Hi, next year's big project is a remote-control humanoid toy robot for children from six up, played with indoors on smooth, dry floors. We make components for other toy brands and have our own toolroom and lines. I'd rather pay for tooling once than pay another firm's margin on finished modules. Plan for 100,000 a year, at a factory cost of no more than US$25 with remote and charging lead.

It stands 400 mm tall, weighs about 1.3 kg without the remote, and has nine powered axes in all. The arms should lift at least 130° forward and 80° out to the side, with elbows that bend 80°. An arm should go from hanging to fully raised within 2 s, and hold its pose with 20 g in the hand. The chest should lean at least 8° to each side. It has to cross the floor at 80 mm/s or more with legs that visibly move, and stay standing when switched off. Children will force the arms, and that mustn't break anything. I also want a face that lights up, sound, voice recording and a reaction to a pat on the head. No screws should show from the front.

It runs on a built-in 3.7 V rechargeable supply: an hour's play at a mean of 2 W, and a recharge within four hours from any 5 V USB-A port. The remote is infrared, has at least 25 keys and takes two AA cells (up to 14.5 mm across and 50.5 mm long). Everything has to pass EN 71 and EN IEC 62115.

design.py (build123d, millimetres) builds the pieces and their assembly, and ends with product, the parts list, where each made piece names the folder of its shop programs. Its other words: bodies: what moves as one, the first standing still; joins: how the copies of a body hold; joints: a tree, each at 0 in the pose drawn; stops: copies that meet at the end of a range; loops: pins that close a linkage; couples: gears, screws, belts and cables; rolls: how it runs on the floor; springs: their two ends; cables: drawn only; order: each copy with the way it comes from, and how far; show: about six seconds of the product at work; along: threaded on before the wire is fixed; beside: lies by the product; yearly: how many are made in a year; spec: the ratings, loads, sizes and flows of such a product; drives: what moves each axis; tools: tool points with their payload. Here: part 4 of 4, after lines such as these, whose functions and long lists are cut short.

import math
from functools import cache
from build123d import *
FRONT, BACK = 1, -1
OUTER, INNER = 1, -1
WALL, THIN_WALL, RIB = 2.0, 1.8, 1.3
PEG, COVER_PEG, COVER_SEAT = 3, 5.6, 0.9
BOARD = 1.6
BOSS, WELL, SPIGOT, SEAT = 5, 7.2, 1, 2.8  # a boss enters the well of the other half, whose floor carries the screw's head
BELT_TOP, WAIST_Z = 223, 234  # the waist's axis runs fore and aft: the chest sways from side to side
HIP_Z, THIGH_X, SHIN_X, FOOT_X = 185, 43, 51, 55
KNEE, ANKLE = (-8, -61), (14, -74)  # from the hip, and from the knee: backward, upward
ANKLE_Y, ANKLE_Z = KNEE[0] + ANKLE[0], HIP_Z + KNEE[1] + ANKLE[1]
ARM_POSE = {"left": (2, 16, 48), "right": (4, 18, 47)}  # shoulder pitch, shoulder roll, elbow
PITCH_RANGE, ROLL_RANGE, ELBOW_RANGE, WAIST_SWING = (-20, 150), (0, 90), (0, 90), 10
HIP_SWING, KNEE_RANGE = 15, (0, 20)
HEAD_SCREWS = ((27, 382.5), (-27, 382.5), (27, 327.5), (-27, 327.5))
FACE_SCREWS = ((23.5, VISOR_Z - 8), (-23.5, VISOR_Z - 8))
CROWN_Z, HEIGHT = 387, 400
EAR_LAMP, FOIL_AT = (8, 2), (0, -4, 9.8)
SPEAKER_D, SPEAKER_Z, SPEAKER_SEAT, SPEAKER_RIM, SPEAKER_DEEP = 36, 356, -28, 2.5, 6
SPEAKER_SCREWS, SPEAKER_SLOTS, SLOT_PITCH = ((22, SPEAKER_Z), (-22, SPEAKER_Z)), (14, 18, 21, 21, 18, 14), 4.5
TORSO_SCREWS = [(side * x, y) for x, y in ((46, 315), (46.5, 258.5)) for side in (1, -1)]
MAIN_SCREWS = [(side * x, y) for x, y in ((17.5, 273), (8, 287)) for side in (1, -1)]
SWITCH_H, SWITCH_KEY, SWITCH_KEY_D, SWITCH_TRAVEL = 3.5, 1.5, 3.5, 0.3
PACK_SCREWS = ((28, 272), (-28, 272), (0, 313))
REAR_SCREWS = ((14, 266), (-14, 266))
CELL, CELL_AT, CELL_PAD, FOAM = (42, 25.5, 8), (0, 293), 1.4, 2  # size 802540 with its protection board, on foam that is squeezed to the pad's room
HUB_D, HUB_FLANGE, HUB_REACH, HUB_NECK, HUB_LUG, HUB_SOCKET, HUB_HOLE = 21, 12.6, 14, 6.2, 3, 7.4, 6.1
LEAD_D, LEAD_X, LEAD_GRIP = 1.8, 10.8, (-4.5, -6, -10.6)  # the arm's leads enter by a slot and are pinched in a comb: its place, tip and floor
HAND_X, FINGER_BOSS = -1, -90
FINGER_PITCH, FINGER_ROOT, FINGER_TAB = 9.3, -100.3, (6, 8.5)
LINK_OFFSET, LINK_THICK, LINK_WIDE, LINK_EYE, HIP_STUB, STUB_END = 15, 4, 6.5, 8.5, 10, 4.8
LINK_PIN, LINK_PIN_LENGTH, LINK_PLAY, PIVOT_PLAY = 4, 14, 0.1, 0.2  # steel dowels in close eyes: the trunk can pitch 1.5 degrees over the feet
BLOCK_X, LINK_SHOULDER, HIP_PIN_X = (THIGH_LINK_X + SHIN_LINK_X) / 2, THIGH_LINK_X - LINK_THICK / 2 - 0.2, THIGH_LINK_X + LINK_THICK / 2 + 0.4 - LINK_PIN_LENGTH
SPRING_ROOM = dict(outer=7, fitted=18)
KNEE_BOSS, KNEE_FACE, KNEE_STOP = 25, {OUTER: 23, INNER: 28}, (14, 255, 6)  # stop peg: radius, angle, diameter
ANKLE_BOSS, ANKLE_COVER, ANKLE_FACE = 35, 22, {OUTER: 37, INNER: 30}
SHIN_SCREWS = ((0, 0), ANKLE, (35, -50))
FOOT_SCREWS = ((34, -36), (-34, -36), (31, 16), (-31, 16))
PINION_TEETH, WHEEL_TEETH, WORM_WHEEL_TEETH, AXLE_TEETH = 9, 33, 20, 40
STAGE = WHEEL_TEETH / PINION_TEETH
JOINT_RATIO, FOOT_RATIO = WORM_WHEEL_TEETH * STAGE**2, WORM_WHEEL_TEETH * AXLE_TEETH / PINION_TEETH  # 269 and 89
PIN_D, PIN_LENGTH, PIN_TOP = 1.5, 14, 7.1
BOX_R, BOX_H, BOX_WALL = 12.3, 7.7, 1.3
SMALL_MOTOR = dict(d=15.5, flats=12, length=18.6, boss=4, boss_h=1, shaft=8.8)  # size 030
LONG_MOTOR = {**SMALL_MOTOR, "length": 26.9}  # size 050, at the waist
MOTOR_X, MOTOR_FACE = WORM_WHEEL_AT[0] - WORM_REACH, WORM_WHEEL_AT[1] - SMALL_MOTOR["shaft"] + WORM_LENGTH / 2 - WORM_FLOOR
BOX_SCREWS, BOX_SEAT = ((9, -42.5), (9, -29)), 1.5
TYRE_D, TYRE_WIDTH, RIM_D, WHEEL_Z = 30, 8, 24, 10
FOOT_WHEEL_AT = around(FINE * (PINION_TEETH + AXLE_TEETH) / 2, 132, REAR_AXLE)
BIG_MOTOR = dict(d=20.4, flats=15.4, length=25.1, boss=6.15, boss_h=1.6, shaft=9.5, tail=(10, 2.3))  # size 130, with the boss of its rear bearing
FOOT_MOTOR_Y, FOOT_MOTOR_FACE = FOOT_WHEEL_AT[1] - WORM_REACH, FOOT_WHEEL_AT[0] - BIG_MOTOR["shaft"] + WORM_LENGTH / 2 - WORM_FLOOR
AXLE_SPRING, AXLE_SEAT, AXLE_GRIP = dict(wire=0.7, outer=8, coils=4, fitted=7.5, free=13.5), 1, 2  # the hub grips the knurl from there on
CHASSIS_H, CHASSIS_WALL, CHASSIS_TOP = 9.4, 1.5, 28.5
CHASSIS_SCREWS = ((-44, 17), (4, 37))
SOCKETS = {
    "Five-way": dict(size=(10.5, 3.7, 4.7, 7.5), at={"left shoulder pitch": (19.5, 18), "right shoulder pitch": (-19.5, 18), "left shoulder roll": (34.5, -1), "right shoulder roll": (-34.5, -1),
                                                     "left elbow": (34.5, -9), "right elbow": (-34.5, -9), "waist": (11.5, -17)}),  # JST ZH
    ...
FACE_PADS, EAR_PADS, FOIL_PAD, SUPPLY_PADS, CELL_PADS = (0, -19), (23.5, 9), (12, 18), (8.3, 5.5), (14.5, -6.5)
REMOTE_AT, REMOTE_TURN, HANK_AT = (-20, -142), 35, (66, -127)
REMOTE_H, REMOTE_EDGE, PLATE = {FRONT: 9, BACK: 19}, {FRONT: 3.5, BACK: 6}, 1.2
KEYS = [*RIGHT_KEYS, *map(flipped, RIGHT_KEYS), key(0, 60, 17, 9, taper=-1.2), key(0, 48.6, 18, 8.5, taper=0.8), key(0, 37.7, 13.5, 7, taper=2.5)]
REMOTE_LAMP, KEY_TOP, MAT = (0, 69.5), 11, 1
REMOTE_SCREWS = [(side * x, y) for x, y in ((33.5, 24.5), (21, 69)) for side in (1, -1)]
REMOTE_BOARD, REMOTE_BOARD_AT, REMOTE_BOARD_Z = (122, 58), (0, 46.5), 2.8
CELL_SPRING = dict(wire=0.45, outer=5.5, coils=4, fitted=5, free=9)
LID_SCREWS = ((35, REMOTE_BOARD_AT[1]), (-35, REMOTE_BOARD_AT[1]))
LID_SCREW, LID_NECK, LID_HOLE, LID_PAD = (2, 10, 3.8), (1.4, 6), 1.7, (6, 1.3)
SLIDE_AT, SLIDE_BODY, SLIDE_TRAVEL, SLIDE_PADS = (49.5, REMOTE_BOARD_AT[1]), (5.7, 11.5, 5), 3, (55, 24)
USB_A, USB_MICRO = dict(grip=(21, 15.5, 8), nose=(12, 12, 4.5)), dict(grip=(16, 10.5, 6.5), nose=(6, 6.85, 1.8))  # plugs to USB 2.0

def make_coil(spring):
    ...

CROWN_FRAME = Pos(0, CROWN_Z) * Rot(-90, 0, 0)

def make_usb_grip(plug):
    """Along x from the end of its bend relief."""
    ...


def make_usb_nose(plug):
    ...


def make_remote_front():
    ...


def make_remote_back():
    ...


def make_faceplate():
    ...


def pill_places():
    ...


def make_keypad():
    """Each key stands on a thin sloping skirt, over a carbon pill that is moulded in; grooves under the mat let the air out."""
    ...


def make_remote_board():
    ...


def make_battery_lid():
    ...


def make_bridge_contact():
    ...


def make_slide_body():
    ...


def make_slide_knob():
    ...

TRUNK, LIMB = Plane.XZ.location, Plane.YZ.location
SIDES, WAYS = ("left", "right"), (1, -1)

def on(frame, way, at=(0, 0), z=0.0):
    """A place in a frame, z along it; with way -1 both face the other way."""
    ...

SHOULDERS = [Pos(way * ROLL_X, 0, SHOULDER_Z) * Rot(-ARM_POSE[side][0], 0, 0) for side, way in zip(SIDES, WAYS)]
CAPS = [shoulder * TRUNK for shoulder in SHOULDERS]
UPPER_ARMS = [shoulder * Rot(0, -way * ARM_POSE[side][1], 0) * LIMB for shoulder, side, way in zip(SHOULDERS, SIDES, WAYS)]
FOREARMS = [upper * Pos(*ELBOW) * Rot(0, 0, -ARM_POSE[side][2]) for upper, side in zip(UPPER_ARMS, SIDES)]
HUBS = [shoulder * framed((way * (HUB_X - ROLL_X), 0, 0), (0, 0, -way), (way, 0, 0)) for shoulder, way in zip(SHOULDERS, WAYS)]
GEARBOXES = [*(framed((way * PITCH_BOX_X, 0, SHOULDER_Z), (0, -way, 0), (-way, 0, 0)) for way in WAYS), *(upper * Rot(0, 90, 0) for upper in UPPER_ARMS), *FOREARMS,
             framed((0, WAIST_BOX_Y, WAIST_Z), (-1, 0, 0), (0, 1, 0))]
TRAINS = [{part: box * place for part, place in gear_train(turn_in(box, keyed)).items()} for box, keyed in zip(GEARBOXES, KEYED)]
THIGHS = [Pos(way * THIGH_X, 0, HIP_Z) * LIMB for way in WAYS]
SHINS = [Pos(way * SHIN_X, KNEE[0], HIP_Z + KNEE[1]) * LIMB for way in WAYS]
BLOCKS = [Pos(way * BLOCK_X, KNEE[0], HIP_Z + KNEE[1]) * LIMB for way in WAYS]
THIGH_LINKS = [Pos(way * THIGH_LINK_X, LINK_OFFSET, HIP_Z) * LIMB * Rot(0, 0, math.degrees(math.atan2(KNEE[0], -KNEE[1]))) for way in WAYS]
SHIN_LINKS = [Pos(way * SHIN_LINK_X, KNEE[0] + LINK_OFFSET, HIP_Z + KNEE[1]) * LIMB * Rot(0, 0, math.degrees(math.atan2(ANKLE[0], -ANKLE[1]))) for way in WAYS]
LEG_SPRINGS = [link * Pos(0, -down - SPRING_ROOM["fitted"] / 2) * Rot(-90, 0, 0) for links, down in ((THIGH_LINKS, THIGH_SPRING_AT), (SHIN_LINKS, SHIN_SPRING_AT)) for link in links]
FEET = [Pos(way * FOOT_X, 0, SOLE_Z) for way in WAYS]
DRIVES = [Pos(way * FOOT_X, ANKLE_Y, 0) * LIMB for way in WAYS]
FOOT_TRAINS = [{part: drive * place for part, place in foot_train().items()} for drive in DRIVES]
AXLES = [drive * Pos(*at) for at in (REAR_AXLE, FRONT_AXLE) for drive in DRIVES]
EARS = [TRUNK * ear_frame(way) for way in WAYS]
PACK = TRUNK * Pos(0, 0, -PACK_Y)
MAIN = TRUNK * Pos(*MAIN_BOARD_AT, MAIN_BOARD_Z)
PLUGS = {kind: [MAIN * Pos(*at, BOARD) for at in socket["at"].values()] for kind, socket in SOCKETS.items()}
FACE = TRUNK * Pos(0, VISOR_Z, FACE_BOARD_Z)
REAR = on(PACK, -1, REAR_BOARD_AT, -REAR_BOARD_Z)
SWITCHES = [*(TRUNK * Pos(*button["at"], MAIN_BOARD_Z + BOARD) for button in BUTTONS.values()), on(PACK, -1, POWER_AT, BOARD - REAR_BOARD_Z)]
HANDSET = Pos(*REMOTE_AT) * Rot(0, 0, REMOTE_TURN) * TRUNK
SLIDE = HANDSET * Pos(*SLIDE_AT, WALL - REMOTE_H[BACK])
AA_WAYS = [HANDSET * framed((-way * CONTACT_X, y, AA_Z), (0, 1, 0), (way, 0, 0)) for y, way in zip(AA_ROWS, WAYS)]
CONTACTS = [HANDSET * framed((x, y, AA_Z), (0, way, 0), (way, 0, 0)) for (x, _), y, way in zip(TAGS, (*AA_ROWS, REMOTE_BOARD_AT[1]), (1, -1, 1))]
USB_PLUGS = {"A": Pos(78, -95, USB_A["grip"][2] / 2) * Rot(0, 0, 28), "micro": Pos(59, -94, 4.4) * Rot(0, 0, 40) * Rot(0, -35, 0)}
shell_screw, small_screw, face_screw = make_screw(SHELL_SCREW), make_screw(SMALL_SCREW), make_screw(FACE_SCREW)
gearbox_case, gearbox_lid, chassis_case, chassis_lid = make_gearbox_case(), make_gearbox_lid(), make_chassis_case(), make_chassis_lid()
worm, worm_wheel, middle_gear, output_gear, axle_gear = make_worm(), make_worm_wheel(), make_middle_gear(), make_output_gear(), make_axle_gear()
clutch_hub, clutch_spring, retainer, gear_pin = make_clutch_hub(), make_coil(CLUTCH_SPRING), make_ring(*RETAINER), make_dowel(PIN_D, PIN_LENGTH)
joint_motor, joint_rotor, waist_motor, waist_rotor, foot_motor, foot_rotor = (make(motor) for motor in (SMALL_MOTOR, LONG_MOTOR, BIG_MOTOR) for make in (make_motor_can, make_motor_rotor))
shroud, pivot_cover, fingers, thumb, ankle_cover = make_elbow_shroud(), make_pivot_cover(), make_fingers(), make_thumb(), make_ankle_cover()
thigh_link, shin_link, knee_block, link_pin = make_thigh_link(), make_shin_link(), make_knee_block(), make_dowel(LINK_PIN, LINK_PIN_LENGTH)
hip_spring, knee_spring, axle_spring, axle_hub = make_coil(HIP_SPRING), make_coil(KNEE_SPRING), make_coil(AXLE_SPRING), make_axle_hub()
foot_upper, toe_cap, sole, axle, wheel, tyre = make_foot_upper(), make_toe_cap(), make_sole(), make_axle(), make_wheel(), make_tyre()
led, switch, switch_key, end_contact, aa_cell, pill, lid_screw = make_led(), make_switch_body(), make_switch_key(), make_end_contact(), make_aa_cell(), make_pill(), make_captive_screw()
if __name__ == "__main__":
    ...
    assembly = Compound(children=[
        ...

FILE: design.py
        *[on(shin, -way, at, SEAT) * shell_screw for shin, way in zip(SHINS, WAYS) for at in SHIN_SCREWS],  # Shin screw
        *[on(shin, side * way, ANKLE, ANKLE_FACE[side] - COVER_SEAT) * ankle_cover for shin, way in zip(SHINS, WAYS) for side in (OUTER, INNER)],  # Ankle cover
        *[on(shin, way, z=KNEE_FACE[OUTER] - COVER_SEAT) * pivot_cover for shin, way in zip(SHINS, WAYS)],  # Pivot cover
        *[place * thigh_link for place in THIGH_LINKS],  # Thigh link
        *[place * shin_link for place in SHIN_LINKS],  # Shin link
        *[place * knee_block for place in BLOCKS],  # Knee block
        *[on(thigh, way, (LINK_OFFSET, 0), HIP_PIN_X - THIGH_X) * link_pin for thigh, way in zip(THIGHS, WAYS)],  # Link pin
        *[place * Pos(LINK_OFFSET, 0, -LINK_PIN_LENGTH / 2) * link_pin for place in BLOCKS],  # Link pin
        *[drive * Pos(LINK_OFFSET, ANKLE_Z, -LINK_PIN_LENGTH / 2) * link_pin for drive in DRIVES],  # Link pin
        *[place * hip_spring for place in LEG_SPRINGS[:2]],  # Hip spring
        *[place * knee_spring for place in LEG_SPRINGS[2:]],  # Knee spring
        *[foot * foot_upper for foot in FEET],  # Foot upper
        *[foot * toe_cap for foot in FEET],  # Toe cap
        *[foot * sole for foot in FEET],  # Sole
        *[on(foot, -1, at, SEAT) * shell_screw for foot in FEET for at in FOOT_SCREWS],  # Foot screw
        *[drive * chassis_case for drive in DRIVES],  # Chassis case
        *[drive * chassis_lid for drive in DRIVES],  # Chassis lid
        *[drive * Pos(*at, BOX_SEAT) * small_screw for drive in DRIVES for at in CHASSIS_SCREWS],  # Chassis screw
        *[drive * Pos(*FOOT_WHEEL_AT, PIN_TOP - PIN_LENGTH) * gear_pin for drive in DRIVES],  # Chassis pin
        *[train["motor"] * foot_motor for train in FOOT_TRAINS],  # Foot motor
        *[train["motor"] * foot_rotor for train in FOOT_TRAINS],  # Foot rotor
        *[place * axle for place in AXLES],  # Axle
        *[place * axle_gear for place in AXLES[:2]],  # Axle gear
        *[place * axle_hub for place in AXLES[:2]],  # Axle hub
        *[place * Pos(0, 0, AXLE_SEAT - AXLE_SPRING["fitted"]) * axle_spring for place in AXLES[:2]],  # Axle spring
        *[on(place, way, z=WHEEL_Z) * wheel for place in AXLES for way in WAYS],  # Wheel
        *[on(place, way, z=WHEEL_Z + 1) * tyre for place in AXLES for way in WAYS],  # Tyre
        HANDSET * make_remote_front(),  # Remote front-1
        HANDSET * make_remote_back(),  # Remote back-1
        *[on(HANDSET, -1, at, SEAT) * shell_screw for at in REMOTE_SCREWS],  # Remote screw
        HANDSET * Pos(0, 0, REMOTE_H[FRONT] - PLATE) * make_faceplate(),  # Faceplate-1
        HANDSET * Pos(0, 0, REMOTE_BOARD_Z + BOARD) * make_keypad(),  # Keypad-1
        *[HANDSET * Pos(0, 0, REMOTE_BOARD_Z + BOARD) * place * pill for place in pill_places()],  # Carbon pill
        HANDSET * Pos(0, 0, REMOTE_BOARD_Z) * make_remote_board(),  # Remote board-1
        HANDSET * Pos(*REMOTE_LAMP, REMOTE_BOARD_Z + BOARD) * led,  # Remote lamp-1
        SLIDE * make_slide_body(),  # Slide switch-1
        SLIDE * Pos(0, -SLIDE_TRAVEL / 2) * make_slide_knob(),  # Slide knob-1
        *[place * end_contact for place in CONTACTS[:2]],  # End contact
        CONTACTS[2] * make_bridge_contact(),  # Bridge contact-1
        *[place * make_coil(CELL_SPRING) for place in AA_WAYS],  # Cell spring
        *[place * Pos(0, 0, CELL_SPRING["fitted"]) * aa_cell for place in AA_WAYS],  # AA cell
        on(HANDSET, -1, REMOTE_BOARD_AT, REMOTE_H[BACK] - THIN_WALL) * make_battery_lid(),  # Battery lid-1
        *[on(HANDSET, -1, at, REMOTE_H[BACK] - THIN_WALL / 2) * lid_screw for at in LID_SCREWS],  # Lid screw
        USB_PLUGS["A"] * make_usb_grip(USB_A),  # USB-A plug-1
        USB_PLUGS["A"] * make_usb_nose(USB_A),  # USB-A nose-1
        USB_PLUGS["micro"] * make_usb_grip(USB_MICRO),  # Micro-USB plug-1
        USB_PLUGS["micro"] * make_usb_nose(USB_MICRO),  # Micro-USB nose-1
    ])


# ================================================================ the product
UP, DOWN, AHEAD, BEHIND, ACROSS = [0, 0, 1], [0, 0, -1], [0, -1, 0], [0, 1, 0], [-1, 0, 0]
WORLD = Location()
WHITE, BLUE, NAVY, SILVER, GREY, BLACK, NATURAL = "white plastic", "#1470d8 paint", "#141c8c plastic", "silver paint", "#77787c plastic", "black plastic", "#ece8dc plastic"
POM = "acetal (POM)"
STRIDE = 45


def spot(frame, *point):
    return [round(size, 3) for size in (frame * Pos(*point)).position]


def along(frame, *way):
    return [round(size, 6) for size in (frame * Pos(*way)).position - frame.position]


def one(*names, number=1):
    return [f"{name}-{number}" for name in names]


def several(name, count, lot=1):
    """The copies of a piece that belong to the first, second ... of the units that each take so many."""
    return [f"{name}-{(lot - 1) * count + k + 1}" for k in range(count)]


def handed(side, *names):
    return one(*(f"{side.title()} {name}" for name in names))


def made(finish, material, *names):
    return {name: {"folder": name.lower().replace(" ", "_"), "material": material, "finish": finish} for name in names}


def both_hands(finish, material, *names):
    return {f"{side.title()} {name}": {"folder": f"{name.replace(' ', '_')}_{side}", "material": material, "finish": finish} for name in names for side in SIDES}


def bought(title, *names, **facts):
    return {name: {"bought": title, **facts} for name in names}


def unit(title, finish, grams):
    return {name: {"bought": title, "finish": finish, "grams": mass} for name, mass in grams.items()}


PIECES = {
    **made(WHITE, "ABS", "Head front", "Head back", "Neck post", "Torso front", "Torso back", "Backpack", "Pelvis front", "Pelvis back", "Pivot cover", "Ankle cover", "Toe cap", "Sole",
           "Remote front", "Remote back", "Battery lid"),
    **both_hands(WHITE, "ABS", "ear centre", "shoulder front", "shoulder back", "forearm outer", "forearm inner", "thigh outer", "thigh inner", "shin outer", "shin inner"),
    **made(SILVER, "ABS", "Elbow shroud"), **made("#e2e4e8 paint", "ABS", "Foot upper"), **both_hands(SILVER, "ABS", "upper arm outer", "upper arm inner"),
    **made(BLUE, "ABS", "Crown", "Waist band front", "Waist band back"), **both_hands(BLUE, "ABS", "hand back", "palm", "thigh panel"), **made("#1c3ab4 plastic", "ABS", "Collar"),
    **both_hands("#1c4cd0 plastic", "PC", "ear ring"), **made(NAVY, "PC", "Reset button", "Record button", "Power button"), **made("#08080c plastic", "PC", "Visor"),
    **made(GREY, "ABS", "Fingers", "Thumb"), **made("#9c8a66 plastic", "PC", "Faceplate"), **made("#3a4048 rubber", "silicone", "Keypad"),
    **made(BLACK, "ABS", "Light mask", "Speaker clamp", "Gearbox case", "Gearbox lid", "Waist case", "Waist lid", "Chassis case", "Chassis lid", "Wheel"), **made("black rubber", "TPE", "Tyre"),
    **made(BLACK, "PA6-GF30", "Thigh link", "Shin link"),
    **made(NATURAL, POM, "Worm", "Middle gear", "Clutch hub", "Axle gear", "Hub", "Knee block"), **made(NATURAL, "PA6", "Worm wheel", "Output gear", "Axle hub"), **made(NATURAL, "PA6-GF30", "Hip bridge"),
    **made("steel", "cold-heading steel C10C", "Drive shaft", "Long shaft", "Axle"),
    **made("steel", "spring steel", "Clutch spring", "Axle spring", "Hip spring", "Knee spring"), **made("nickel", "spring steel", "Cell spring"), **made("nickel", "steel DC01", "End contact", "Bridge contact"),
    **made("green", "FR4", "Main board", "Face board", "Rear board", "Remote board"),
    **bought("TAPPING 2.3x8", *(f"{place} screw" for place in ("Head", "Torso", "Backpack", "Waist", "Pelvis", "Shoulder", "Upper arm", "Forearm", "Hand", "Thumb", "Thigh", "Shin", "Foot", "Remote"))),
    **bought("TAPPING 2x6", *(f"{place} screw" for place in ("Gearbox", "Chassis", "Hip", "Main board", "Rear board", "Speaker"))), **bought("TAPPING 2x10", "Face board screw"),
    **bought("captive tapping screw 2 x 10, necked to 1.4 for 6 under the head", "Lid screw", material="steel", finish="zinc steel",
             threads=[{"male": True, "d": LID_SCREW[0], "pitch": -0.8, "from": [0, 0, -LID_NECK[1]], "to": [0, 0, -LID_SCREW[1]]}]),
    **bought("conductive carbon pill 4 x 0.5, 100 ohm", "Carbon pill", material="silicone", finish="black rubber"),
    **bought("ISO2338 1.5x14", "Gear pin", "Chassis pin"), **bought("ISO2338 4x14", "Link pin"), **bought("CELL AA", "AA cell"), **bought("LED 3", "Ear lamp", "Remote lamp"),
    **bought("push-on retaining washer for a 6 mm shaft, 12 x 0.5", "Spring retainer", material="steel", finish="steel"), **bought("washer 2.2 x 6.8 x 0.5", "Hip washer", material="steel", finish="zinc steel"),
    **unit("brushed DC motor 030 with knurled 2 mm shaft, 3.7 V, 0.8 A at stall", "steel", {"Joint motor": 8, "Joint rotor": 3}),
    **unit("brushed DC motor 050 with knurled 2 mm shaft, 3.7 V, 1 A at stall", "steel", {"Waist motor": 13, "Waist rotor": 5}),
    **unit("brushed DC motor 130 with knurled 2 mm shaft, 3.7 V, 1.4 A at stall", "steel", {"Foot motor": 13, "Foot rotor": 5}),
    **unit("hollow-shaft rotary position sensor 10k with a keyed bore", BLACK, {"Angle sensor": 0.3, "Sensor rotor": 0.1}),
    **unit("tactile switch 6 x 6 x 5, 1.6 N", BLACK, {"Switch": 0.2, "Switch key": 0.05}), **unit("slide switch, 0.5 A", BLACK, {"Slide switch": 0.6, "Slide knob": 0.1}),
    **unit("socket JST ZH 5-way, 1 A a pin", NATURAL, {"Five-way socket": 0.2}), **unit("plug JST ZH 5-way, 1 A a pin", WHITE, {"Five-way plug": 0.2}),
    **unit("socket JST PH 2-way, 2 A", NATURAL, {"Two-way socket": 0.2}), **unit("plug JST PH 2-way, 2 A", WHITE, {"Two-way plug": 0.2}),
    **unit("socket JST VH 3-way, 10 A a pin", NATURAL, {"Supply socket": 0.9}), **unit("plug JST VH 3-way, 10 A a pin", WHITE, {"Supply plug": 1}),
    **unit("socket JST GH 5-way, 1 A a pin", NATURAL, {"Face socket": 0.2}), **unit("plug JST GH 5-way, 1 A a pin", WHITE, {"Face plug": 0.2}),
    **unit("socket JST SH 2-way, 1 A", NATURAL, {"Speaker socket": 0.05}), **unit("plug JST SH 2-way, 1 A", WHITE, {"Speaker plug": 0.05}),
    **unit("lithium polymer cell 802540, 3.7 V 600 mAh 20 C, two leads, with 10 A protection circuit and PTC thermistor", "#3a6fc4 plastic", {"Lithium cell": 17}),
    **unit("loudspeaker 36 mm, 8 ohm 1 W", BLACK, {"Speaker": 9}), **unit("electret microphone 4.6 mm with long pins, on a 20 mm spacer", "aluminium", {"Microphone": 0.5}),
    **bought("foam pad 38 x 21.5 x 2", "Cell pad", material="foam", finish="black rubber"), **bought("self-adhesive copper foil 22 x 14", "Touch foil", material="copper", finish="copper"),
    **unit("USB-A plug of the charging lead", WHITE, {"USB-A plug": 3}), **unit("USB-A plug of the charging lead", "nickel", {"USB-A nose": 1.5}),
    **unit("micro-USB plug of the charging lead", WHITE, {"Micro-USB plug": 1.2}), **unit("micro-USB plug of the charging lead", "nickel", {"Micro-USB nose": 0.2}),
}
BODIES = {"pelvis": [], "torso": [
    *one("Torso front", "Torso back", "Collar", "Microphone", "Main board", "Backpack", "Rear board", "Lithium cell", "Cell pad", "Neck post", "Head front", "Head back", "Visor", "Light mask",
         "Face board", "Crown", "Touch foil", "Speaker", "Speaker clamp"), *(name for side in SIDES for name in handed(side, "ear ring", "ear centre")),
    *(copy for name, places in (("Torso screw", TORSO_SCREWS), ("Switch", SWITCHES), ("Main board screw", MAIN_SCREWS), *((f"{kind} {part}", places) for kind, places in PLUGS.items() for part in ("socket", "plug")),
                                ("Backpack screw", PACK_SCREWS), ("Rear board screw", REAR_SCREWS), ("Head screw", HEAD_SCREWS),
                                ("Face board screw", FACE_SCREWS), ("Ear lamp", EARS), ("Speaker screw", SPEAKER_SCREWS)) for copy in several(name, len(places)))]}
JOINTS, COUPLES, LOOPS, STOPS, SPRINGS, MOTORS = [], [], [], [], [], []
JOINS = [
    *([*one(a, b), "glue"] for a, b in (("Visor", "Head front"), ("Collar", "Torso front"), ("Faceplate", "Remote front"), ("Slide switch", "Remote back"),
                                        ("Touch foil", "Crown"), ("Cell pad", "Backpack"))),
    *([switch, board, "solder"] for switch, board in zip(several("Switch", 3), one("Main board", "Main board", "Rear board"))),
    *(join for kind, places in PLUGS.items() for socket, plug in zip(*(several(f"{kind} {part}", len(places)) for part in ("socket", "plug")))
      for join in ([socket, "Main board-1", "solder"], [plug, socket, "press"])),
    [*one("Microphone", "Main board"), "solder"], ["Reset button-1", "Switch key-1", "press"], ["Record button-1", "Switch key-2", "press"],
    *([pill, "Keypad-1", "overmould"] for pill in several("Carbon pill", len(KEYS))),
    *([copy, "Remote board-1", "solder"] for copy in (*several("End contact", 2), "Bridge contact-1", "Remote lamp-1")),
    ["Cell spring-1", "Bridge contact-1", "solder"], ["Cell spring-2", "End contact-2", "solder"],
]


def hinge(name, parent, child, frame, axis=(0, 0, 1), limits=None, now=0, **more):
    JOINTS.append({"name": name, "type": "hinge", "on": parent, "moves": child, "at": spot(frame, 0, 0, 0), "axis": along(frame, *axis), **more})
    if limits:
        JOINTS[-1]["range"] = [limit - now for limit in limits]


def worm_stage(name, carrier, train, number, rotor, sense):
    """The motor's rotor, its worm and the worm wheel."""
    BODIES[f"{name} worm wheel"], BODIES[f"{name} rotor"] = [f"Worm wheel-{number}"], [rotor, f"Worm-{number}"]
    hinge(f"{name} worm wheel", carrier, f"{name} worm wheel", train["wheel"])
    hinge(f"{name} rotor", carrier, f"{name} rotor", train["motor"])
    COUPLES.append({"follows": f"{name} rotor", "drive": f"{name} worm wheel", "ratio": sense * WORM_WHEEL_TEETH, "between": one("Worm", "Worm wheel", number=number)})
    JOINS.append([f"Worm-{number}", rotor, "press"])


def gearbox_parts(number):
    """Case, lid, motor and rotor; the waist's are the longer ones."""
    return one("Gearbox case", "Gearbox lid", "Joint motor", "Joint rotor", number=number) if number < 7 else one("Waist case", "Waist lid", "Waist motor", "Waist rotor")


def geared(name, number, carrier, keyed, sense, shaft, seats, rated=0.16, peak=0.3, rpm=4500):
    """A joint gearbox on the carrier, with its shaft pressed into seats of the other link; sense: the output's turn in its case for a turn of the joint.
    3 mN m at stall through 269 to 1, greased, at 40%. Rated: half of that, for the seconds of a move; the worm holds the pose."""
    case, lid, motor, rotor = gearbox_parts(number)
    BODIES[carrier] += [case, lid, motor, f"Angle sensor-{number}", *several("Gear pin", 2, number), *several("Gearbox screw", 2, number)]
    BODIES[keyed] += [shaft, *one("Output gear", "Clutch hub", "Clutch spring", "Spring retainer", "Sensor rotor", number=number)]
    BODIES[f"{name} middle gear"] = [f"Middle gear-{number}"]
    hinge(f"{name} middle gear", carrier, f"{name} middle gear", TRAINS[number - 1]["middle"])
    COUPLES.append({"follows": f"{name} middle gear", "drive": name, "ratio": -sense * STAGE, "between": one("Middle gear", "Output gear", number=number)})
    COUPLES.append({"follows": f"{name} worm wheel", "drive": f"{name} middle gear", "ratio": -STAGE, "between": one("Worm wheel", "Middle gear", number=number)})
    worm_stage(name, carrier, TRAINS[number - 1], number, rotor, 1)
    JOINS.extend([[f"Angle sensor-{number}", lid, "glue"], [*one("Spring retainer", "Clutch hub", number=number), "press"], *([shaft, seat, "press"] for seat in (f"Clutch hub-{number}", *seats))])
    MOTORS.append({"joint": name, "by": [motor, rotor], "rated": rated, "peak": peak, "speed": round(rpm * 6 / JOINT_RATIO)})

def arm(k, side, way):
    cap, upper, fore, (pitch, roll, elbow), n = f"{side} shoulder", f"{side} upper arm", f"{side} forearm", ARM_POSE[side], k + 1
    BODIES[cap] = [*handed(side, "shoulder front", "shoulder back"), *several("Shoulder screw", 2, n), f"Hub-{n}"]
    BODIES[upper] = [*handed(side, "upper arm outer", "upper arm inner"), *several("Upper arm screw", 2, n)]
    BODIES[fore] = [*handed(side, "forearm outer", "forearm inner", "hand back", "palm"), *several("Forearm screw", 3, n), *several("Hand screw", 2, n),
                    *one("Elbow shroud", "Pivot cover", "Fingers", "Thumb", "Thumb screw", number=n)]
    hinge(f"{side} shoulder pitch", "torso", cap, SHOULDERS[k], (-1, 0, 0), PITCH_RANGE, pitch)
    hinge(f"{side} shoulder roll", cap, upper, SHOULDERS[k], (0, -way, 0), ROLL_RANGE, roll)
    hinge(f"{side} elbow", upper, fore, FOREARMS[k], (0, 0, -1), ELBOW_RANGE, elbow)
    geared(f"{side} shoulder pitch", n, "torso", cap, way, f"Long shaft-{n}", [f"Hub-{n}"])
    geared(f"{side} shoulder roll", n + 2, upper, cap, way, f"Drive shaft-{n}", handed(side, "shoulder front", "shoulder back"))
    geared(f"{side} elbow", n + 4, fore, upper, 1, f"Drive shaft-{n + 2}", handed(side, "upper arm outer", "upper arm inner"))
    JOINS.extend([a, b, "glue"] for a, b in ((f"Pivot cover-{n}", *handed(side, "forearm outer")), handed(side, "ear centre", "ear ring"),
                                             (f"Ear lamp-{n}", *handed(side, "ear centre"))))


def leg(k, side, way):
    """Two parallelograms keep the foot level under the pelvis, and springs centre them; the feet drive the legs."""
    n, (thigh, shin, foot, thigh_link, block, shin_link) = k + 1, (f"{side} {name}" for name in ("thigh", "shin", "foot", "thigh link", "knee block", "shin link"))
    BODIES[thigh] = [*handed(side, "thigh outer", "thigh inner", "thigh panel"), *several("Thigh screw", 2, n), f"Hip spring-{n}"]
    BODIES[shin] = [*handed(side, "shin outer", "shin inner"), *several("Shin screw", 3, n), *several("Ankle cover", 2, n), f"Pivot cover-{n + 2}", f"Knee spring-{n}"]
    BODIES[foot] = [*one("Foot upper", "Toe cap", "Sole", "Chassis case", "Chassis lid", "Chassis pin", "Foot motor", number=n), *several("Foot screw", 4, n), *several("Chassis screw", 2, n),
                    f"Link pin-{n + 4}"]
    BODIES[thigh_link], BODIES[block], BODIES[shin_link] = [f"Thigh link-{n}"], [f"Knee block-{n}", f"Link pin-{n + 2}"], [f"Shin link-{n}"]
    JOINS.extend([f"Link pin-{n + 2 * place}", holder, "press"] for place, holder in enumerate(("Hip bridge-1", f"Knee block-{n}", f"Chassis case-{n}")))
    hinge(f"{side} hip", "pelvis", thigh, THIGHS[k], limits=(-HIP_SWING, HIP_SWING), holds_by="load", after={f"{side} knee": 0})
    hinge(f"{side} knee", thigh, shin, SHINS[k], limits=KNEE_RANGE, holds_by="load")
    hinge(f"{side} ankle", shin, foot, DRIVES[k] * Pos(0, ANKLE_Z))
    hinge(thigh_link, "pelvis", thigh_link, THIGH_LINKS[k])
    hinge(block, shin, block, BLOCKS[k])
    hinge(shin_link, block, shin_link, SHIN_LINKS[k])
    for link, body, frame, end in ((thigh_link, block, THIGH_LINKS[k], KNEE), (shin_link, foot, SHIN_LINKS[k], ANKLE)):
        LOOPS.append({"between": [link, body], "at": spot(frame, 0, -math.hypot(*end), 0), "axis": [1, 0, 0]})
    for spring, place, shell, link in (("Hip", LEG_SPRINGS[k], thigh, thigh_link), ("Knee", LEG_SPRINGS[k + 2], shin, shin_link)):
        SPRINGS.append({"copy": f"{spring} spring-{n}", "from": [shell, spot(place, 0, 0, 0)], "to": [link, spot(place, 0, 0, SPRING_ROOM["fitted"])], "window": True})
    STOPS.extend({"joint": f"{side} hip", "at": at, "between": ["Hip bridge-1", *handed(side, "thigh inner")]} for at in (-HIP_SWING, HIP_SWING))
    STOPS.extend({"joint": f"{side} knee", "at": at, "between": handed(side, "shin inner", "thigh inner")} for at in KNEE_RANGE)
    for name, number in ((f"{side} wheels", n), (f"{side} front wheels", n + 2)):
        BODIES[name] = [f"Axle-{number}", *several("Wheel", 2, number), *several("Tyre", 2, number)]
        hinge(name, foot, name, AXLES[number - 1])
        JOINS.extend([wheel, other, "press"] for wheel, tyre in zip(several("Wheel", 2, number), several("Tyre", 2, number)) for other in (tyre, f"Axle-{number}"))
    BODIES[f"{side} wheels"] += [*one("Axle hub", "Axle gear", "Axle spring", number=n), f"Spring retainer-{n + 7}"]
    COUPLES.append({"follows": f"{side} wheels worm wheel", "drive": f"{side} wheels", "ratio": -AXLE_TEETH / PINION_TEETH, "between": [f"Worm wheel-{n + 7}", f"Axle gear-{n}"]})
    worm_stage(f"{side} wheels", foot, FOOT_TRAINS[k], n + 7, f"Foot rotor-{n}", -1)
    # 4.3 mN m at stall through 89 to 1 at 45% is 0.17 N m, of which the clutch passes 0.11; 6000 rpm under load.
    MOTORS.append({"joint": f"{side} wheels", "by": one("Foot motor", "Foot rotor", number=n), "rated": 0.06, "peak": 0.11, "speed": round(6000 * 6 / FOOT_RATIO)})
    JOINS.extend([a, b, "glue"] for a, b in (one("Toe cap", "Foot upper", number=n), (f"Pivot cover-{n + 2}", *handed(side, "shin outer"))))
    JOINS.extend([a, b, "press"] for a, b in (one("Axle hub", "Axle", number=n), (f"Spring retainer-{n + 7}", f"Axle hub-{n}"), handed(side, "thigh panel", "thigh outer"),
                                              *zip(several("Ankle cover", 2, n), handed(side, "shin outer", "shin inner"))))


hinge("waist", "pelvis", "torso", Pos(0, 0, WAIST_Z), (0, 1, 0), (-WAIST_SWING, WAIST_SWING))
geared("waist", 7, "pelvis", "torso", 1, "Long shaft-3", one("Torso front", "Torso back"), rated=0.27, peak=0.33, rpm=3300)
for limb in (arm, leg):
    for index, (hand, sign) in enumerate(zip(SIDES, WAYS)):
        limb(index, hand, sign)
for index, title in enumerate(("Reset", "Record", "Power")):
    button = f"{title.lower()} button"
    BODIES[button] = [f"{title} button-1", f"Switch key-{index + 1}"]
    JOINTS.append({"name": button, "type": "slide", "on": "torso", "moves": button, "at": spot(SWITCHES[index], 0, 0, 0), "axis": along(SWITCHES[index], 0, 0, -1), "range": [0, SWITCH_TRAVEL]})
BODIES["remote"] = [*one("Remote front", "Remote back", "Faceplate", "Keypad", "Remote board", "Remote lamp", "Slide switch", "Bridge contact", "Battery lid"), *several("Remote screw", len(REMOTE_SCREWS)),
                    *(copy for name in ("End contact", "Cell spring", "AA cell", "Lid screw") for copy in several(name, 2)), *several("Carbon pill", len(KEYS))]
BODIES["charging lead"], BODIES["remote switch"] = one("USB-A plug", "USB-A nose", "Micro-USB plug", "Micro-USB nose"), ["Slide knob-1"]
JOINTS.extend({"name": name, "type": "slide", "on": "pelvis", "moves": name, "at": [*at, 0], "axis": AHEAD, "range": [0, 3 * STRIDE], "loose": True}
              for name, at in (("remote", REMOTE_AT), ("charging lead", HANK_AT)))
JOINTS.append({"name": "remote switch", "type": "slide", "on": "remote", "moves": "remote switch", "at": spot(SLIDE, 0, 0, 0), "axis": UP, "range": [0, SLIDE_TRAVEL],
               "holds_by": one("Slide knob", "Slide switch")})


# ---------------------------------------------------------------- order of assembly
def put(copies, way=None, travel=45):
    return {"put": copies, "from": way, "travel": travel} if way else {"put": copies}


def each(copies, way, travel=45):
    return [put([copy], way, travel) for copy in copies]


def group(name, *steps):
    return {"group": name, "steps": list(steps)}


def all_of(part):
    return [copy for kind, places in PLUGS.items() for copy in several(f"{kind} {part}", len(places))]


def motor_group(number, motor, rotor, train):
    return group(f"motor {number}", put([motor, rotor]), put([f"Worm-{number}"], along(train["motor"], 0, 0, 1), 20))


def gearbox_steps(number):
    above, below, parts = along(GEARBOXES[number - 1], 0, 0, 1), along(GEARBOXES[number - 1], 0, 0, -1), lambda *names: one(*names, number=number)
    case, lid, motor, rotor = gearbox_parts(number)
    clutch = group(f"clutch {number}", put(parts("Clutch hub")), *each(parts("Output gear", "Clutch spring", "Spring retainer"), below, 20))
    return [motor_group(number, motor, rotor, TRAINS[number - 1]), clutch, group(
        f"gearbox {number}", put([case]), put(several("Gear pin", 2, number), above, 30),
        *each([f"@clutch {number}", *parts("Worm wheel"), f"@motor {number}", *parts("Middle gear"), lid], above, 30),
        put(several("Gearbox screw", 2, number), above, 30), put(parts("Angle sensor", "Sensor rotor"), above, 30))]


def arm_steps(k, side, way):
    n, out, inside = k + 1, along(FOREARMS[k], 0, 0, way), along(FOREARMS[k], 0, 0, -way)
    ahead, behind = along(CAPS[k], 0, 0, 1), along(CAPS[k], 0, 0, -1)
    palm = group(f"{side} palm", put(handed(side, "palm")), put([f"Thumb-{n}"], inside), put([f"Thumb screw-{n}"], out, 20))
    hand = group(f"{side} hand", put(handed(side, "hand back")), *each([f"Fingers-{n}", f"@{side} palm"], inside, 60), put(several("Hand screw", 2, n), inside, 20))
    return [palm, hand, group(
        f"{side} arm", put(handed(side, "forearm inner")), *each([*handed(side, "upper arm inner"), f"@gearbox {n + 2}", f"@gearbox {n + 4}", f"Drive shaft-{n + 2}", f"Elbow shroud-{n}", f"@{side} hand",
                                                                  *handed(side, "upper arm outer", "forearm outer"), f"Pivot cover-{n}"], out, 70),
        put([*several("Upper arm screw", 2, n), *several("Forearm screw", 3, n)], inside), put([f"Drive shaft-{n}"], behind, 50), put(handed(side, "shoulder back"), behind, 60),
        *each([f"Hub-{n}", *handed(side, "shoulder front")], ahead, 60), put(several("Shoulder screw", 2, n), behind), *each([f"Long shaft-{n}", f"@gearbox {n}"], [-way, 0, 0], 50))]


def leg_steps(k, side, way):
    n, out, inside, lid_side = k + 1, [way, 0, 0], [-way, 0, 0], [1, 0, 0]
    wheels = [(number, along(AXLES[0], 0, 0, end)) for axle in (n, n + 2) for number, end in zip((2 * axle - 1, 2 * axle), WAYS)]
    return [
        motor_group(n + 7, *one("Foot motor", "Foot rotor", number=n), FOOT_TRAINS[k]),
        group(f"{side} axle", put([f"Axle-{n}"]), put([f"Axle hub-{n}"], lid_side), *each([*one("Axle gear", "Axle spring", number=n), f"Spring retainer-{n + 7}"], ACROSS)),
        group(f"{side} foot top", put([f"Foot upper-{n}"]), put([f"Toe cap-{n}"], UP, 60)),
        group(f"{side} foot", put([f"Chassis case-{n}"]),
              *each([f"Chassis pin-{n}", f"Link pin-{n + 4}", f"Worm wheel-{n + 7}"], lid_side), put([f"@motor {n + 7}", f"@{side} axle"], lid_side),
              *each([f"Axle-{n + 2}", f"Shin link-{n}", f"Chassis lid-{n}"], lid_side),
              put(several("Chassis screw", 2, n), lid_side), *(step for number, end in wheels for step in each(one("Wheel", "Tyre", number=number), end, 20)),
              put([f"Sole-{n}"], DOWN), put([f"@{side} foot top"], UP, 130), put(several("Foot screw", 4, n), DOWN, 30),
              put([f"Knee block-{n}"], AHEAD, 30), put([f"Thigh link-{n}"], UP, 30), put([f"Link pin-{n + 2}"], lid_side, 20)),
        group(f"{side} leg", put(handed(side, "shin inner")), put(handed(side, "thigh inner"), out, 60), put([f"@{side} foot"], out, 90),
              put(one("Hip spring", "Knee spring", number=n), out), *each(handed(side, "thigh outer", "shin outer"), out, 70),
              put([*several("Thigh screw", 2, n), *several("Shin screw", 3, n)], inside), *(put([cover], end, 20) for cover, end in zip([f"Pivot cover-{n + 2}", *several("Ankle cover", 2, n)], (out, out, inside))))]


def remote_steps():
    ahead, behind = along(HANDSET, 0, 0, 1), along(HANDSET, 0, 0, -1)
    return [
        group("keypad", put(["Keypad-1"]), put(several("Carbon pill", len(KEYS)), behind, 5)),
        group("bridge contact", put(["Bridge contact-1"]), put(["Cell spring-1"], along(HANDSET, 1, 0, 0), 10)), group("minus contact", put(["End contact-2"]), put(["Cell spring-2"], along(HANDSET, -1, 0, 0), 10)),
        group("remote", put(["Remote back-1"]), put(one("Slide switch", "Slide knob"), ahead, 30), *each(["End contact-1", "@minus contact", "@bridge contact"], behind, 30),
              *each([*one("Remote board", "Remote lamp"), "@keypad", *one("Remote front", "Faceplate")], ahead, 30), put(several("Remote screw", 4), behind, 30),
              *each([*several("AA cell", 2), "Battery lid-1"], behind, 30), put(several("Lid screw", 2), behind, 15))]


ORDER = [
    *(step for number in range(1, len(GEARBOXES) + 1) for step in gearbox_steps(number)),
    *(step for steps in (arm_steps, leg_steps) for k, (side, way) in enumerate(zip(SIDES, WAYS)) for step in steps(k, side, way)),
    *(group(f"{side} ear", put(handed(side, "ear ring")), *each([*handed(side, "ear centre"), f"Ear lamp-{k + 1}"], [-way, 0, 0], 20)) for k, (side, way) in enumerate(zip(SIDES, WAYS))),
    group("crown", put(["Crown-1"]), put(["Touch foil-1"], DOWN, 20)),
    group("face", put(["Head front-1"]), put(["Visor-1"], AHEAD, 30), *each(one("Light mask", "Face board"), BEHIND), put(several("Face board screw", 2), BEHIND)),
    group("head", put(["Head back-1"]), *each(one("Speaker", "Speaker clamp"), AHEAD), put(several("Speaker screw", 2), AHEAD),
          *each(["Neck post-1", "@crown", "@left ear", "@right ear", "@face"], AHEAD, 70), put(several("Head screw", 4), BEHIND)),
    group("rear board", put(["Rear board-1"]), put(one("Switch", "Switch key", number=3), BEHIND, 10)),
    group("backpack", put(["Backpack-1"]), *each(["Power button-1", "@rear board"], AHEAD), put(several("Rear board screw", 2), AHEAD), *each(one("Cell pad", "Lithium cell"), AHEAD, 20)),
    group("main board", put(["Main board-1"]), *(put(one("Switch", "Switch key", number=n), AHEAD, 10) for n in (1, 2)), put(["Microphone-1", *all_of("socket")], AHEAD, 15)),
    group("chest", put(["Torso front-1"]), put(["Collar-1"], AHEAD)),
    group("waist", put(["Waist band front-1"]), *each(["@gearbox 7", "Long shaft-3", "Waist band back-1"], BEHIND, 70), put(several("Waist screw", 2), BEHIND)),
    group("legs", put(["Hip bridge-1"]), *(step for k, (side, way) in enumerate(zip(SIDES, WAYS))
                                           for step in each([f"Link pin-{k + 1}", f"@{side} leg", *one("Hip washer", "Hip screw", number=k + 1), *handed(side, "thigh panel")], [way, 0, 0], 60))),
    group("hips", put(["Pelvis back-1"]), *each(["@legs", "@waist", "Pelvis front-1"], AHEAD, 70), put(several("Pelvis screw", 3), BEHIND)),
    *remote_steps(),
    # The robot lies on its back. Every lead is plugged while the chest is off.
    put(["Torso back-1"]), put(["@backpack"], BEHIND, 20), put(several("Backpack screw", 3), AHEAD), *each(["@hips", "@left arm", "@right arm", "@head", "@main board"], AHEAD, 90),
    put(several("Main board screw", 4), AHEAD), put(all_of("plug"), AHEAD, 20), put(one("Reset button", "Record button"), AHEAD, 20), put(["@chest"], AHEAD, 90),
    put(several("Torso screw", len(TORSO_SCREWS)), BEHIND), put(["@remote"], AHEAD), put(one("USB-A plug", "USB-A nose"), [1, 0, 0]), put(one("Micro-USB plug", "Micro-USB nose"), AHEAD, 20),
]


def through(body, frame, *points):
    return [(body, Vector(spot(frame, *point))) for point in points]


def headings(stations):
    legs = [(b - a).normalized() for (_, a), (_, b) in zip(stations, stations[1:])]
    return [legs[0], *((a + b).normalized() for a, b in zip(legs, legs[1:])), legs[-1]]


def lead(diameter, finish, *runs):
    """A cable that passes smoothly through the points of its runs."""
    stations = [station for run in runs for station in run]
    return {"d": diameter, "finish": finish,
            "through": [[body, [round(size, 2) for size in point], [round(size, 3) for size in way]] for (body, point), way in zip(stations, headings(stations))]}


def pair(diameter, across, pitch, *runs):
    """A red and a black wire side by side, which part at the end to reach two terminals so far apart along across."""
    stations, sides = [station for run in runs for station in run], [Vector(across) * pitch / 2]
    for way in headings(stations)[-2::-1]:
        sides.insert(0, (sides[0] - way * sides[0].dot(way)).normalized() * diameter / 2)
    return [lead(diameter, finish, [(body, point + side * way) for (body, point), side in zip(stations, sides)]) for finish, way in ((RED, 1), (DARK, -1))]


def plugged(name):
    socket = next(socket for socket in SOCKETS.values() if name in socket["at"])
    return through("torso", MAIN * Pos(*socket["at"][name], BOARD + socket["size"][3]), (0, 0, 0), (0, 0, 1))


def mirror_x(way, *points):
    return [(way * x, y, z) for x, y, z in points]


RED, YELLOW, DARK = "red rubber", "yellow rubber", "black rubber"
SENSOR_TAGS, ON_LID = (0, -9.9, BOX_H + 1.2), BOX_H + 1.3
MOTOR_TAGS = [(MOTOR_X, MOTOR_FACE - motor["length"] + 2.5, BOX_H + 0.6) for motor in (*[SMALL_MOTOR] * 6, LONG_MOTOR)]


def arm_leads(k, side, way):
    """The leads of roll and elbow hang in a loop for the pitch, and pass side by side through the shoulder's hub. From there to the upper arm's comb they rise
    in a bow 31 mm long, which the arm draws out to 27 when it is rolled right up. The elbow's lead passes its pivot in a wide turn."""
    cap, upper, fore = f"{side} shoulder", f"{side} upper arm", f"{side} forearm"
    place, in_arm = lambda *points: through("torso", WORLD, *mirror_x(way, *points)), lambda *points: through(upper, UPPER_ARMS[k], *((x, y, way * z) for x, y, z in points))
    loop = lambda x, z: place((39.5, -28.3, z), (44.8, -23, z), (x, -13, z), (x, -2, z - 2), (x, 8.5, z + 3), (x, 11.5, 287), (x + 1.8, 8, 295.5))
    hub = lambda lane: through(cap, HUBS[k], *((way * lane, HUB_HOLE + out, z) for out, z in ((0, -3), (0, 0), (0.3, 8.2))))
    bow = lambda out, z: in_arm((9.6, 7 + out, -17.8 - out / 2), (LEAD_X - 0.4, 10.5 + 1.8 * out, -12.8), (LEAD_X, 6 + out, z + 0.3), (LEAD_X, LEAD_GRIP[0] + 2, z), (LEAD_X, LEAD_GRIP[0] - 1, z))
    return [
        lead(LEAD_D, YELLOW, plugged(f"{side} shoulder pitch"), place((19.5, -28.8, 301.5), (19.3, -23, 306.6), (19, -13, 306.3), (18.5, -7.5, 299.5), (19.3, -4.5, 291.5)), through("torso", GEARBOXES[k], SENSOR_TAGS)),
        lead(LEAD_D, RED, plugged(f"{side} shoulder roll"), loop(44.5, 278), hub(1), bow(0, -9.6), in_arm((10.6, -9.3, -7.2)), through(upper, GEARBOXES[k + 2], (way * 2.5, *SENSOR_TAGS[1:]))),
        lead(LEAD_D, DARK, plugged(f"{side} elbow"), loop(46.5, 271), hub(-1), bow(1, -7.7), in_arm((12, -11, -5), (11.8, -17, 0), (11.5, -34, 0)),
             through(upper, UPPER_ARMS[k], (11, -44, 3), (10.5, -53, 8.6)), through(fore, FOREARMS[k], (11.2, 2, ON_LID), (9.5, -7.5, ON_LID), (2.5, *SENSOR_TAGS[1:])))]


def foot_leads(k, side, way):
    """Down through the waist band behind its gearbox, along the groove of the hip bridge, and in front of the knee's pivot."""
    place = lambda body, *points: through(body, WORLD, *mirror_x(way, *points))
    tags = FOOT_MOTOR_FACE - BIG_MOTOR["length"] + 2.5
    turn = {1: ((20, -29.5, 261), (16.8, -24.5, 255), (16.5, -12, 254)), -1: ((1, -29, 260), (2, -24, 255), (4, -12, 251.5))}[way]
    return pair(1.1, UP, 4, plugged(f"{side} wheels"), place("torso", *turn, (15, 3, 249.5)),
                place("pelvis", (16, 9, 240), (10, 8, 228), (5, 5, 215), (3.5, 1.5, 200), (7, 0, 189), (15, 0, 187.5), (29, 0, 187.5)),
                place(f"{side} thigh", (35, -0.3, 191), (39, -3.5, 191.5), (41, -7, 188), (42, -10, 180), (42.5, -14, 168), (43, -17, 145), (44, -18, 126), (44, -14, 113)), place(f"{side} shin", (44, -12, 101), (57, -12, 87), (43, -11, 72), (53, -10, 58), (55, -8, 46)),
                through(f"{side} foot", DRIVES[k], (-14, 36, 3), (-15, 30, 11.5), (-15.5, 23, 13), (tags, FOOT_MOTOR_Y, CHASSIS_H + 0.7)))


def trunk_leads():
    place, face = lambda *points: through("torso", WORLD, *points), lambda at: through("torso", FACE * Pos(*at), (0, 0, -3), (0, 0, 0))
    rear = lambda at: through("torso", REAR * Pos(*at), (0, 0, -3), (0, 0, 0))
    return [
        lead(LEAD_D, YELLOW, plugged("waist"), place((11.3, -28.8, 257), (11, -23, 251.8), (10, -9, 251)), through("pelvis", WORLD, (8.5, 1.5, 242), (7, 1.5, 229), (3.5, -1.5, 225)), through("pelvis", GEARBOXES[6], SENSOR_TAGS)),
        *pair(1.8, UP, 5.6, plugged("supply"), place((-13.5, -36.6, 258), (-12.5, -31, 253), (-11.5, -15, 253.5), (-9, 5, 258), (-7, 29, 259.5), (-8, 39.5, 265.5)), rear(SUPPLY_PADS)),
        *pair(1.8, DOWN, 3, through("torso", PACK * Pos(*CELL_AT), (-18, -CELL[1] / 2, -4), (-18, -CELL[1] / 2 - 3, -4)), place((-19, 35, 264), (-15.5, 40, 256)), rear(CELL_PADS)),
        *pair(1.4, ACROSS, 4, plugged("face"), place((-1.5, -27.6, 299.3), (1, -23, 302.4), (1, -12, 302.4), (0.5, -6, 305.5), (0, -3, 315), (0, -2, 330), (0, -5.5, 336)), face(FACE_PADS)),
        *pair(0.9, ACROSS, 6, plugged("speaker"), place((7.3, -25.7, 299.5), (7, -22, 302.4), (5.5, -11, 302.4), (4, -3, 305), (2.5, 3, 314), (0, 4, 332), (0, 10, 341)),
              through("torso", TRUNK * Pos(0, SPEAKER_Z, SPEAKER_SEAT), (0, -8, SPEAKER_DEEP))),
        lead(0.8, YELLOW, through("torso", TRUNK * CROWN_FRAME * Pos(*FOIL_AT), (8, 0, -0.1), (8, 0, -4)), place((11, -6, 380)), face(FOIL_PAD)),
        *(wire for ear, way in zip(EARS, WAYS) for wire in pair(0.8, BEHIND, 2.5, face((way * EAR_PADS[0], EAR_PADS[1]))[::-1], place((way * 19.5, -5, 363.5), (way * 16.5, 2, 361)),
                                                                through("torso", on(ear, way, EAR_LAMP, -1.5), (0, 0, -8), (0, 0, -4))))]


def remote_leads():
    """The slide switch's pair of wires, and the charging lead in its hank."""
    hank = lambda *points: through("charging lead", Pos(*HANK_AT) * Rot(0, 0, REMOTE_TURN), *points)
    turn = lambda wide, z: ((0, 1.5, z), (-18, -wide, z), (-32, -0.5 * wide, z), (-33, 0.5 * wide, z), (-19, wide, z), (0, 4.5 - z, z + 1.5))
    return [
        *pair(0.9, along(HANDSET, 1, 0, 0), 2, through("remote", SLIDE, (0, -3, SLIDE_BODY[2]), (0.5, -5, SLIDE_BODY[2] + 4)), through("remote", HANDSET * Pos(*SLIDE_PADS, REMOTE_BOARD_Z), (-2, 6, -7), (0, 0, 0))),
        lead(3, "white rubber", through("charging lead", USB_PLUGS["A"], (-5, 0, 0), (-11, 0, -0.5)),
             hank((10, 11, 2), *turn(19, 1.6), (14, -5, 2), (27, -7, 1.6), (33, 0, 1.6), (26, 7, 1.6), (12, 5, 4.6), *turn(12, 4.6), (6, 7, 6), (2, 17, 2), (0, 24.5, 1.6), (4, 29.5, 1.6)),
             through("charging lead", USB_PLUGS["micro"], (-5, 0, 0)))]


# Rails. USB: 5 V, 0.2 A, into the charger on the rear board. Cell: 3.7 V, 12 A at most, through its 10 A protection circuit and a resettable fuse that holds 4 A and trips at 8;
# the "supply" lead (AWG 20, 10 A plug) takes it to the planes of the main board's H-bridges. All nine motors stalled ask 6 x 0.8 + 1 + 2 x 1.4 = 8.6 A; the cell then sags to 3.1 V
# and gives 6.5. The power button turns on a switch transistor, which the controller then holds on: it feeds the radio, the amplifier and the regulator.
# 3.3 V, 0.25 A, from that regulator: controllers, the bridges' logic, sensors and lamps.
# Each joint motor has a DRV8837 (1.8 A peak) and each angle sensor an analogue input, both on the five-core lead that bears the axis' name and colour; a pair of wires
# runs on from the sensor to the motor. Each foot motor has a DRV8837, a resettable fuse of its own and a pair of wires. The reset button is the stop: it puts all bridges to sleep.
# The face lead carries 3.3 V, data and the infrared receiver's signal; ear lamps and touch foil hang on the face board. The remote has 3 V from two AA cells.
CABLES = [
    *(cable for k, (side, way) in enumerate(zip(SIDES, WAYS)) for cable in (*arm_leads(k, side, way), *foot_leads(k, side, way))), *trunk_leads(), *remote_leads(),
    *(wire for body, box, tags in zip(("torso", "torso", *(f"{side} {link}" for link in ("upper arm", "forearm") for side in SIDES), "pelvis"), GEARBOXES, MOTOR_TAGS)
      for wire in pair(0.8, along(box, 1, 0, 0), 4, through(body, box, SENSOR_TAGS, (0, -12, ON_LID - 0.3), (MOTOR_X, -21, ON_LID - 0.5), (MOTOR_X, -36, ON_LID - 0.5), tags))),
]


def backed(steps):
    return {"roll": -steps * STRIDE, "remote": steps * STRIDE, "charging lead": steps * STRIDE}


def legs(way):
    """The left foot behind (1) or ahead (-1); the leading knee gives, so that both soles stay on the floor."""
    hip, knee = {1: 7.2, 0: 0, -1: -12}, {1: 0, 0: 0, -1: 5}
    return {"left hip": hip[way], "right hip": hip[-way], "left knee": knee[way], "right knee": knee[-way]}


product = {
    "name": "Remote-control humanoid toy robot",
    "yearly": 100000,
    "pieces": PIECES,
    "bodies": BODIES,
    "joins": JOINS,
    "joints": JOINTS,
    "stops": STOPS,
    "loops": LOOPS,
    "couples": COUPLES,
    "springs": SPRINGS,
    "drives": MOTORS,
    "tools": [{"on": f"Fingers-{k + 1}", "at": spot(FOREARMS[k], HAND_X, FINGER_ROOT - 8, 0), "payload_kg": 0.02} for k in range(2)],
    "rolls": {"along": AHEAD, "wheels": [[f"{side}{place} wheels", *several("Tyre", 2, 2 * row + k + 1)] for row, place in enumerate(("", " front")) for k, side in enumerate(SIDES)]},
    "beside": one("Remote front", "Remote back", "USB-A plug", "Micro-USB plug"),
    "cables": CABLES,
    "order": ORDER,
    "show": [
        {"light": True, "seconds": 0.2},
        {"move": backed(1), "seconds": 0.5},
        *({"move": {**backed(step), **legs(way), "left shoulder pitch": 12 + 30 * way, "right shoulder pitch": 12 - 30 * way, "waist": -5 * way}, "seconds": 0.8} for step, way in enumerate(WAYS, 2)),
        {"move": {**legs(0), "left shoulder pitch": 140, "left elbow": 35, "right shoulder pitch": 0, "right shoulder roll": 70, "right elbow": -40, "waist": WAIST_SWING}, "seconds": 1.6},
        {"move": {"left shoulder pitch": 0, "left shoulder roll": 70, "left elbow": -40, "right shoulder pitch": 140, "right shoulder roll": 0, "right elbow": 35, "waist": -WAIST_SWING}, "seconds": 1.5},
        {"move": {**backed(0), "left shoulder roll": 0, "left elbow": 0, "right shoulder pitch": 0, "right elbow": 0, "waist": 0}, "seconds": 1.5},
    ],
    "spec": {"grams": 1300, "size": [None, None, HEIGHT], "volts": 3.7, "watts": 2, "run_hours": 1},
}
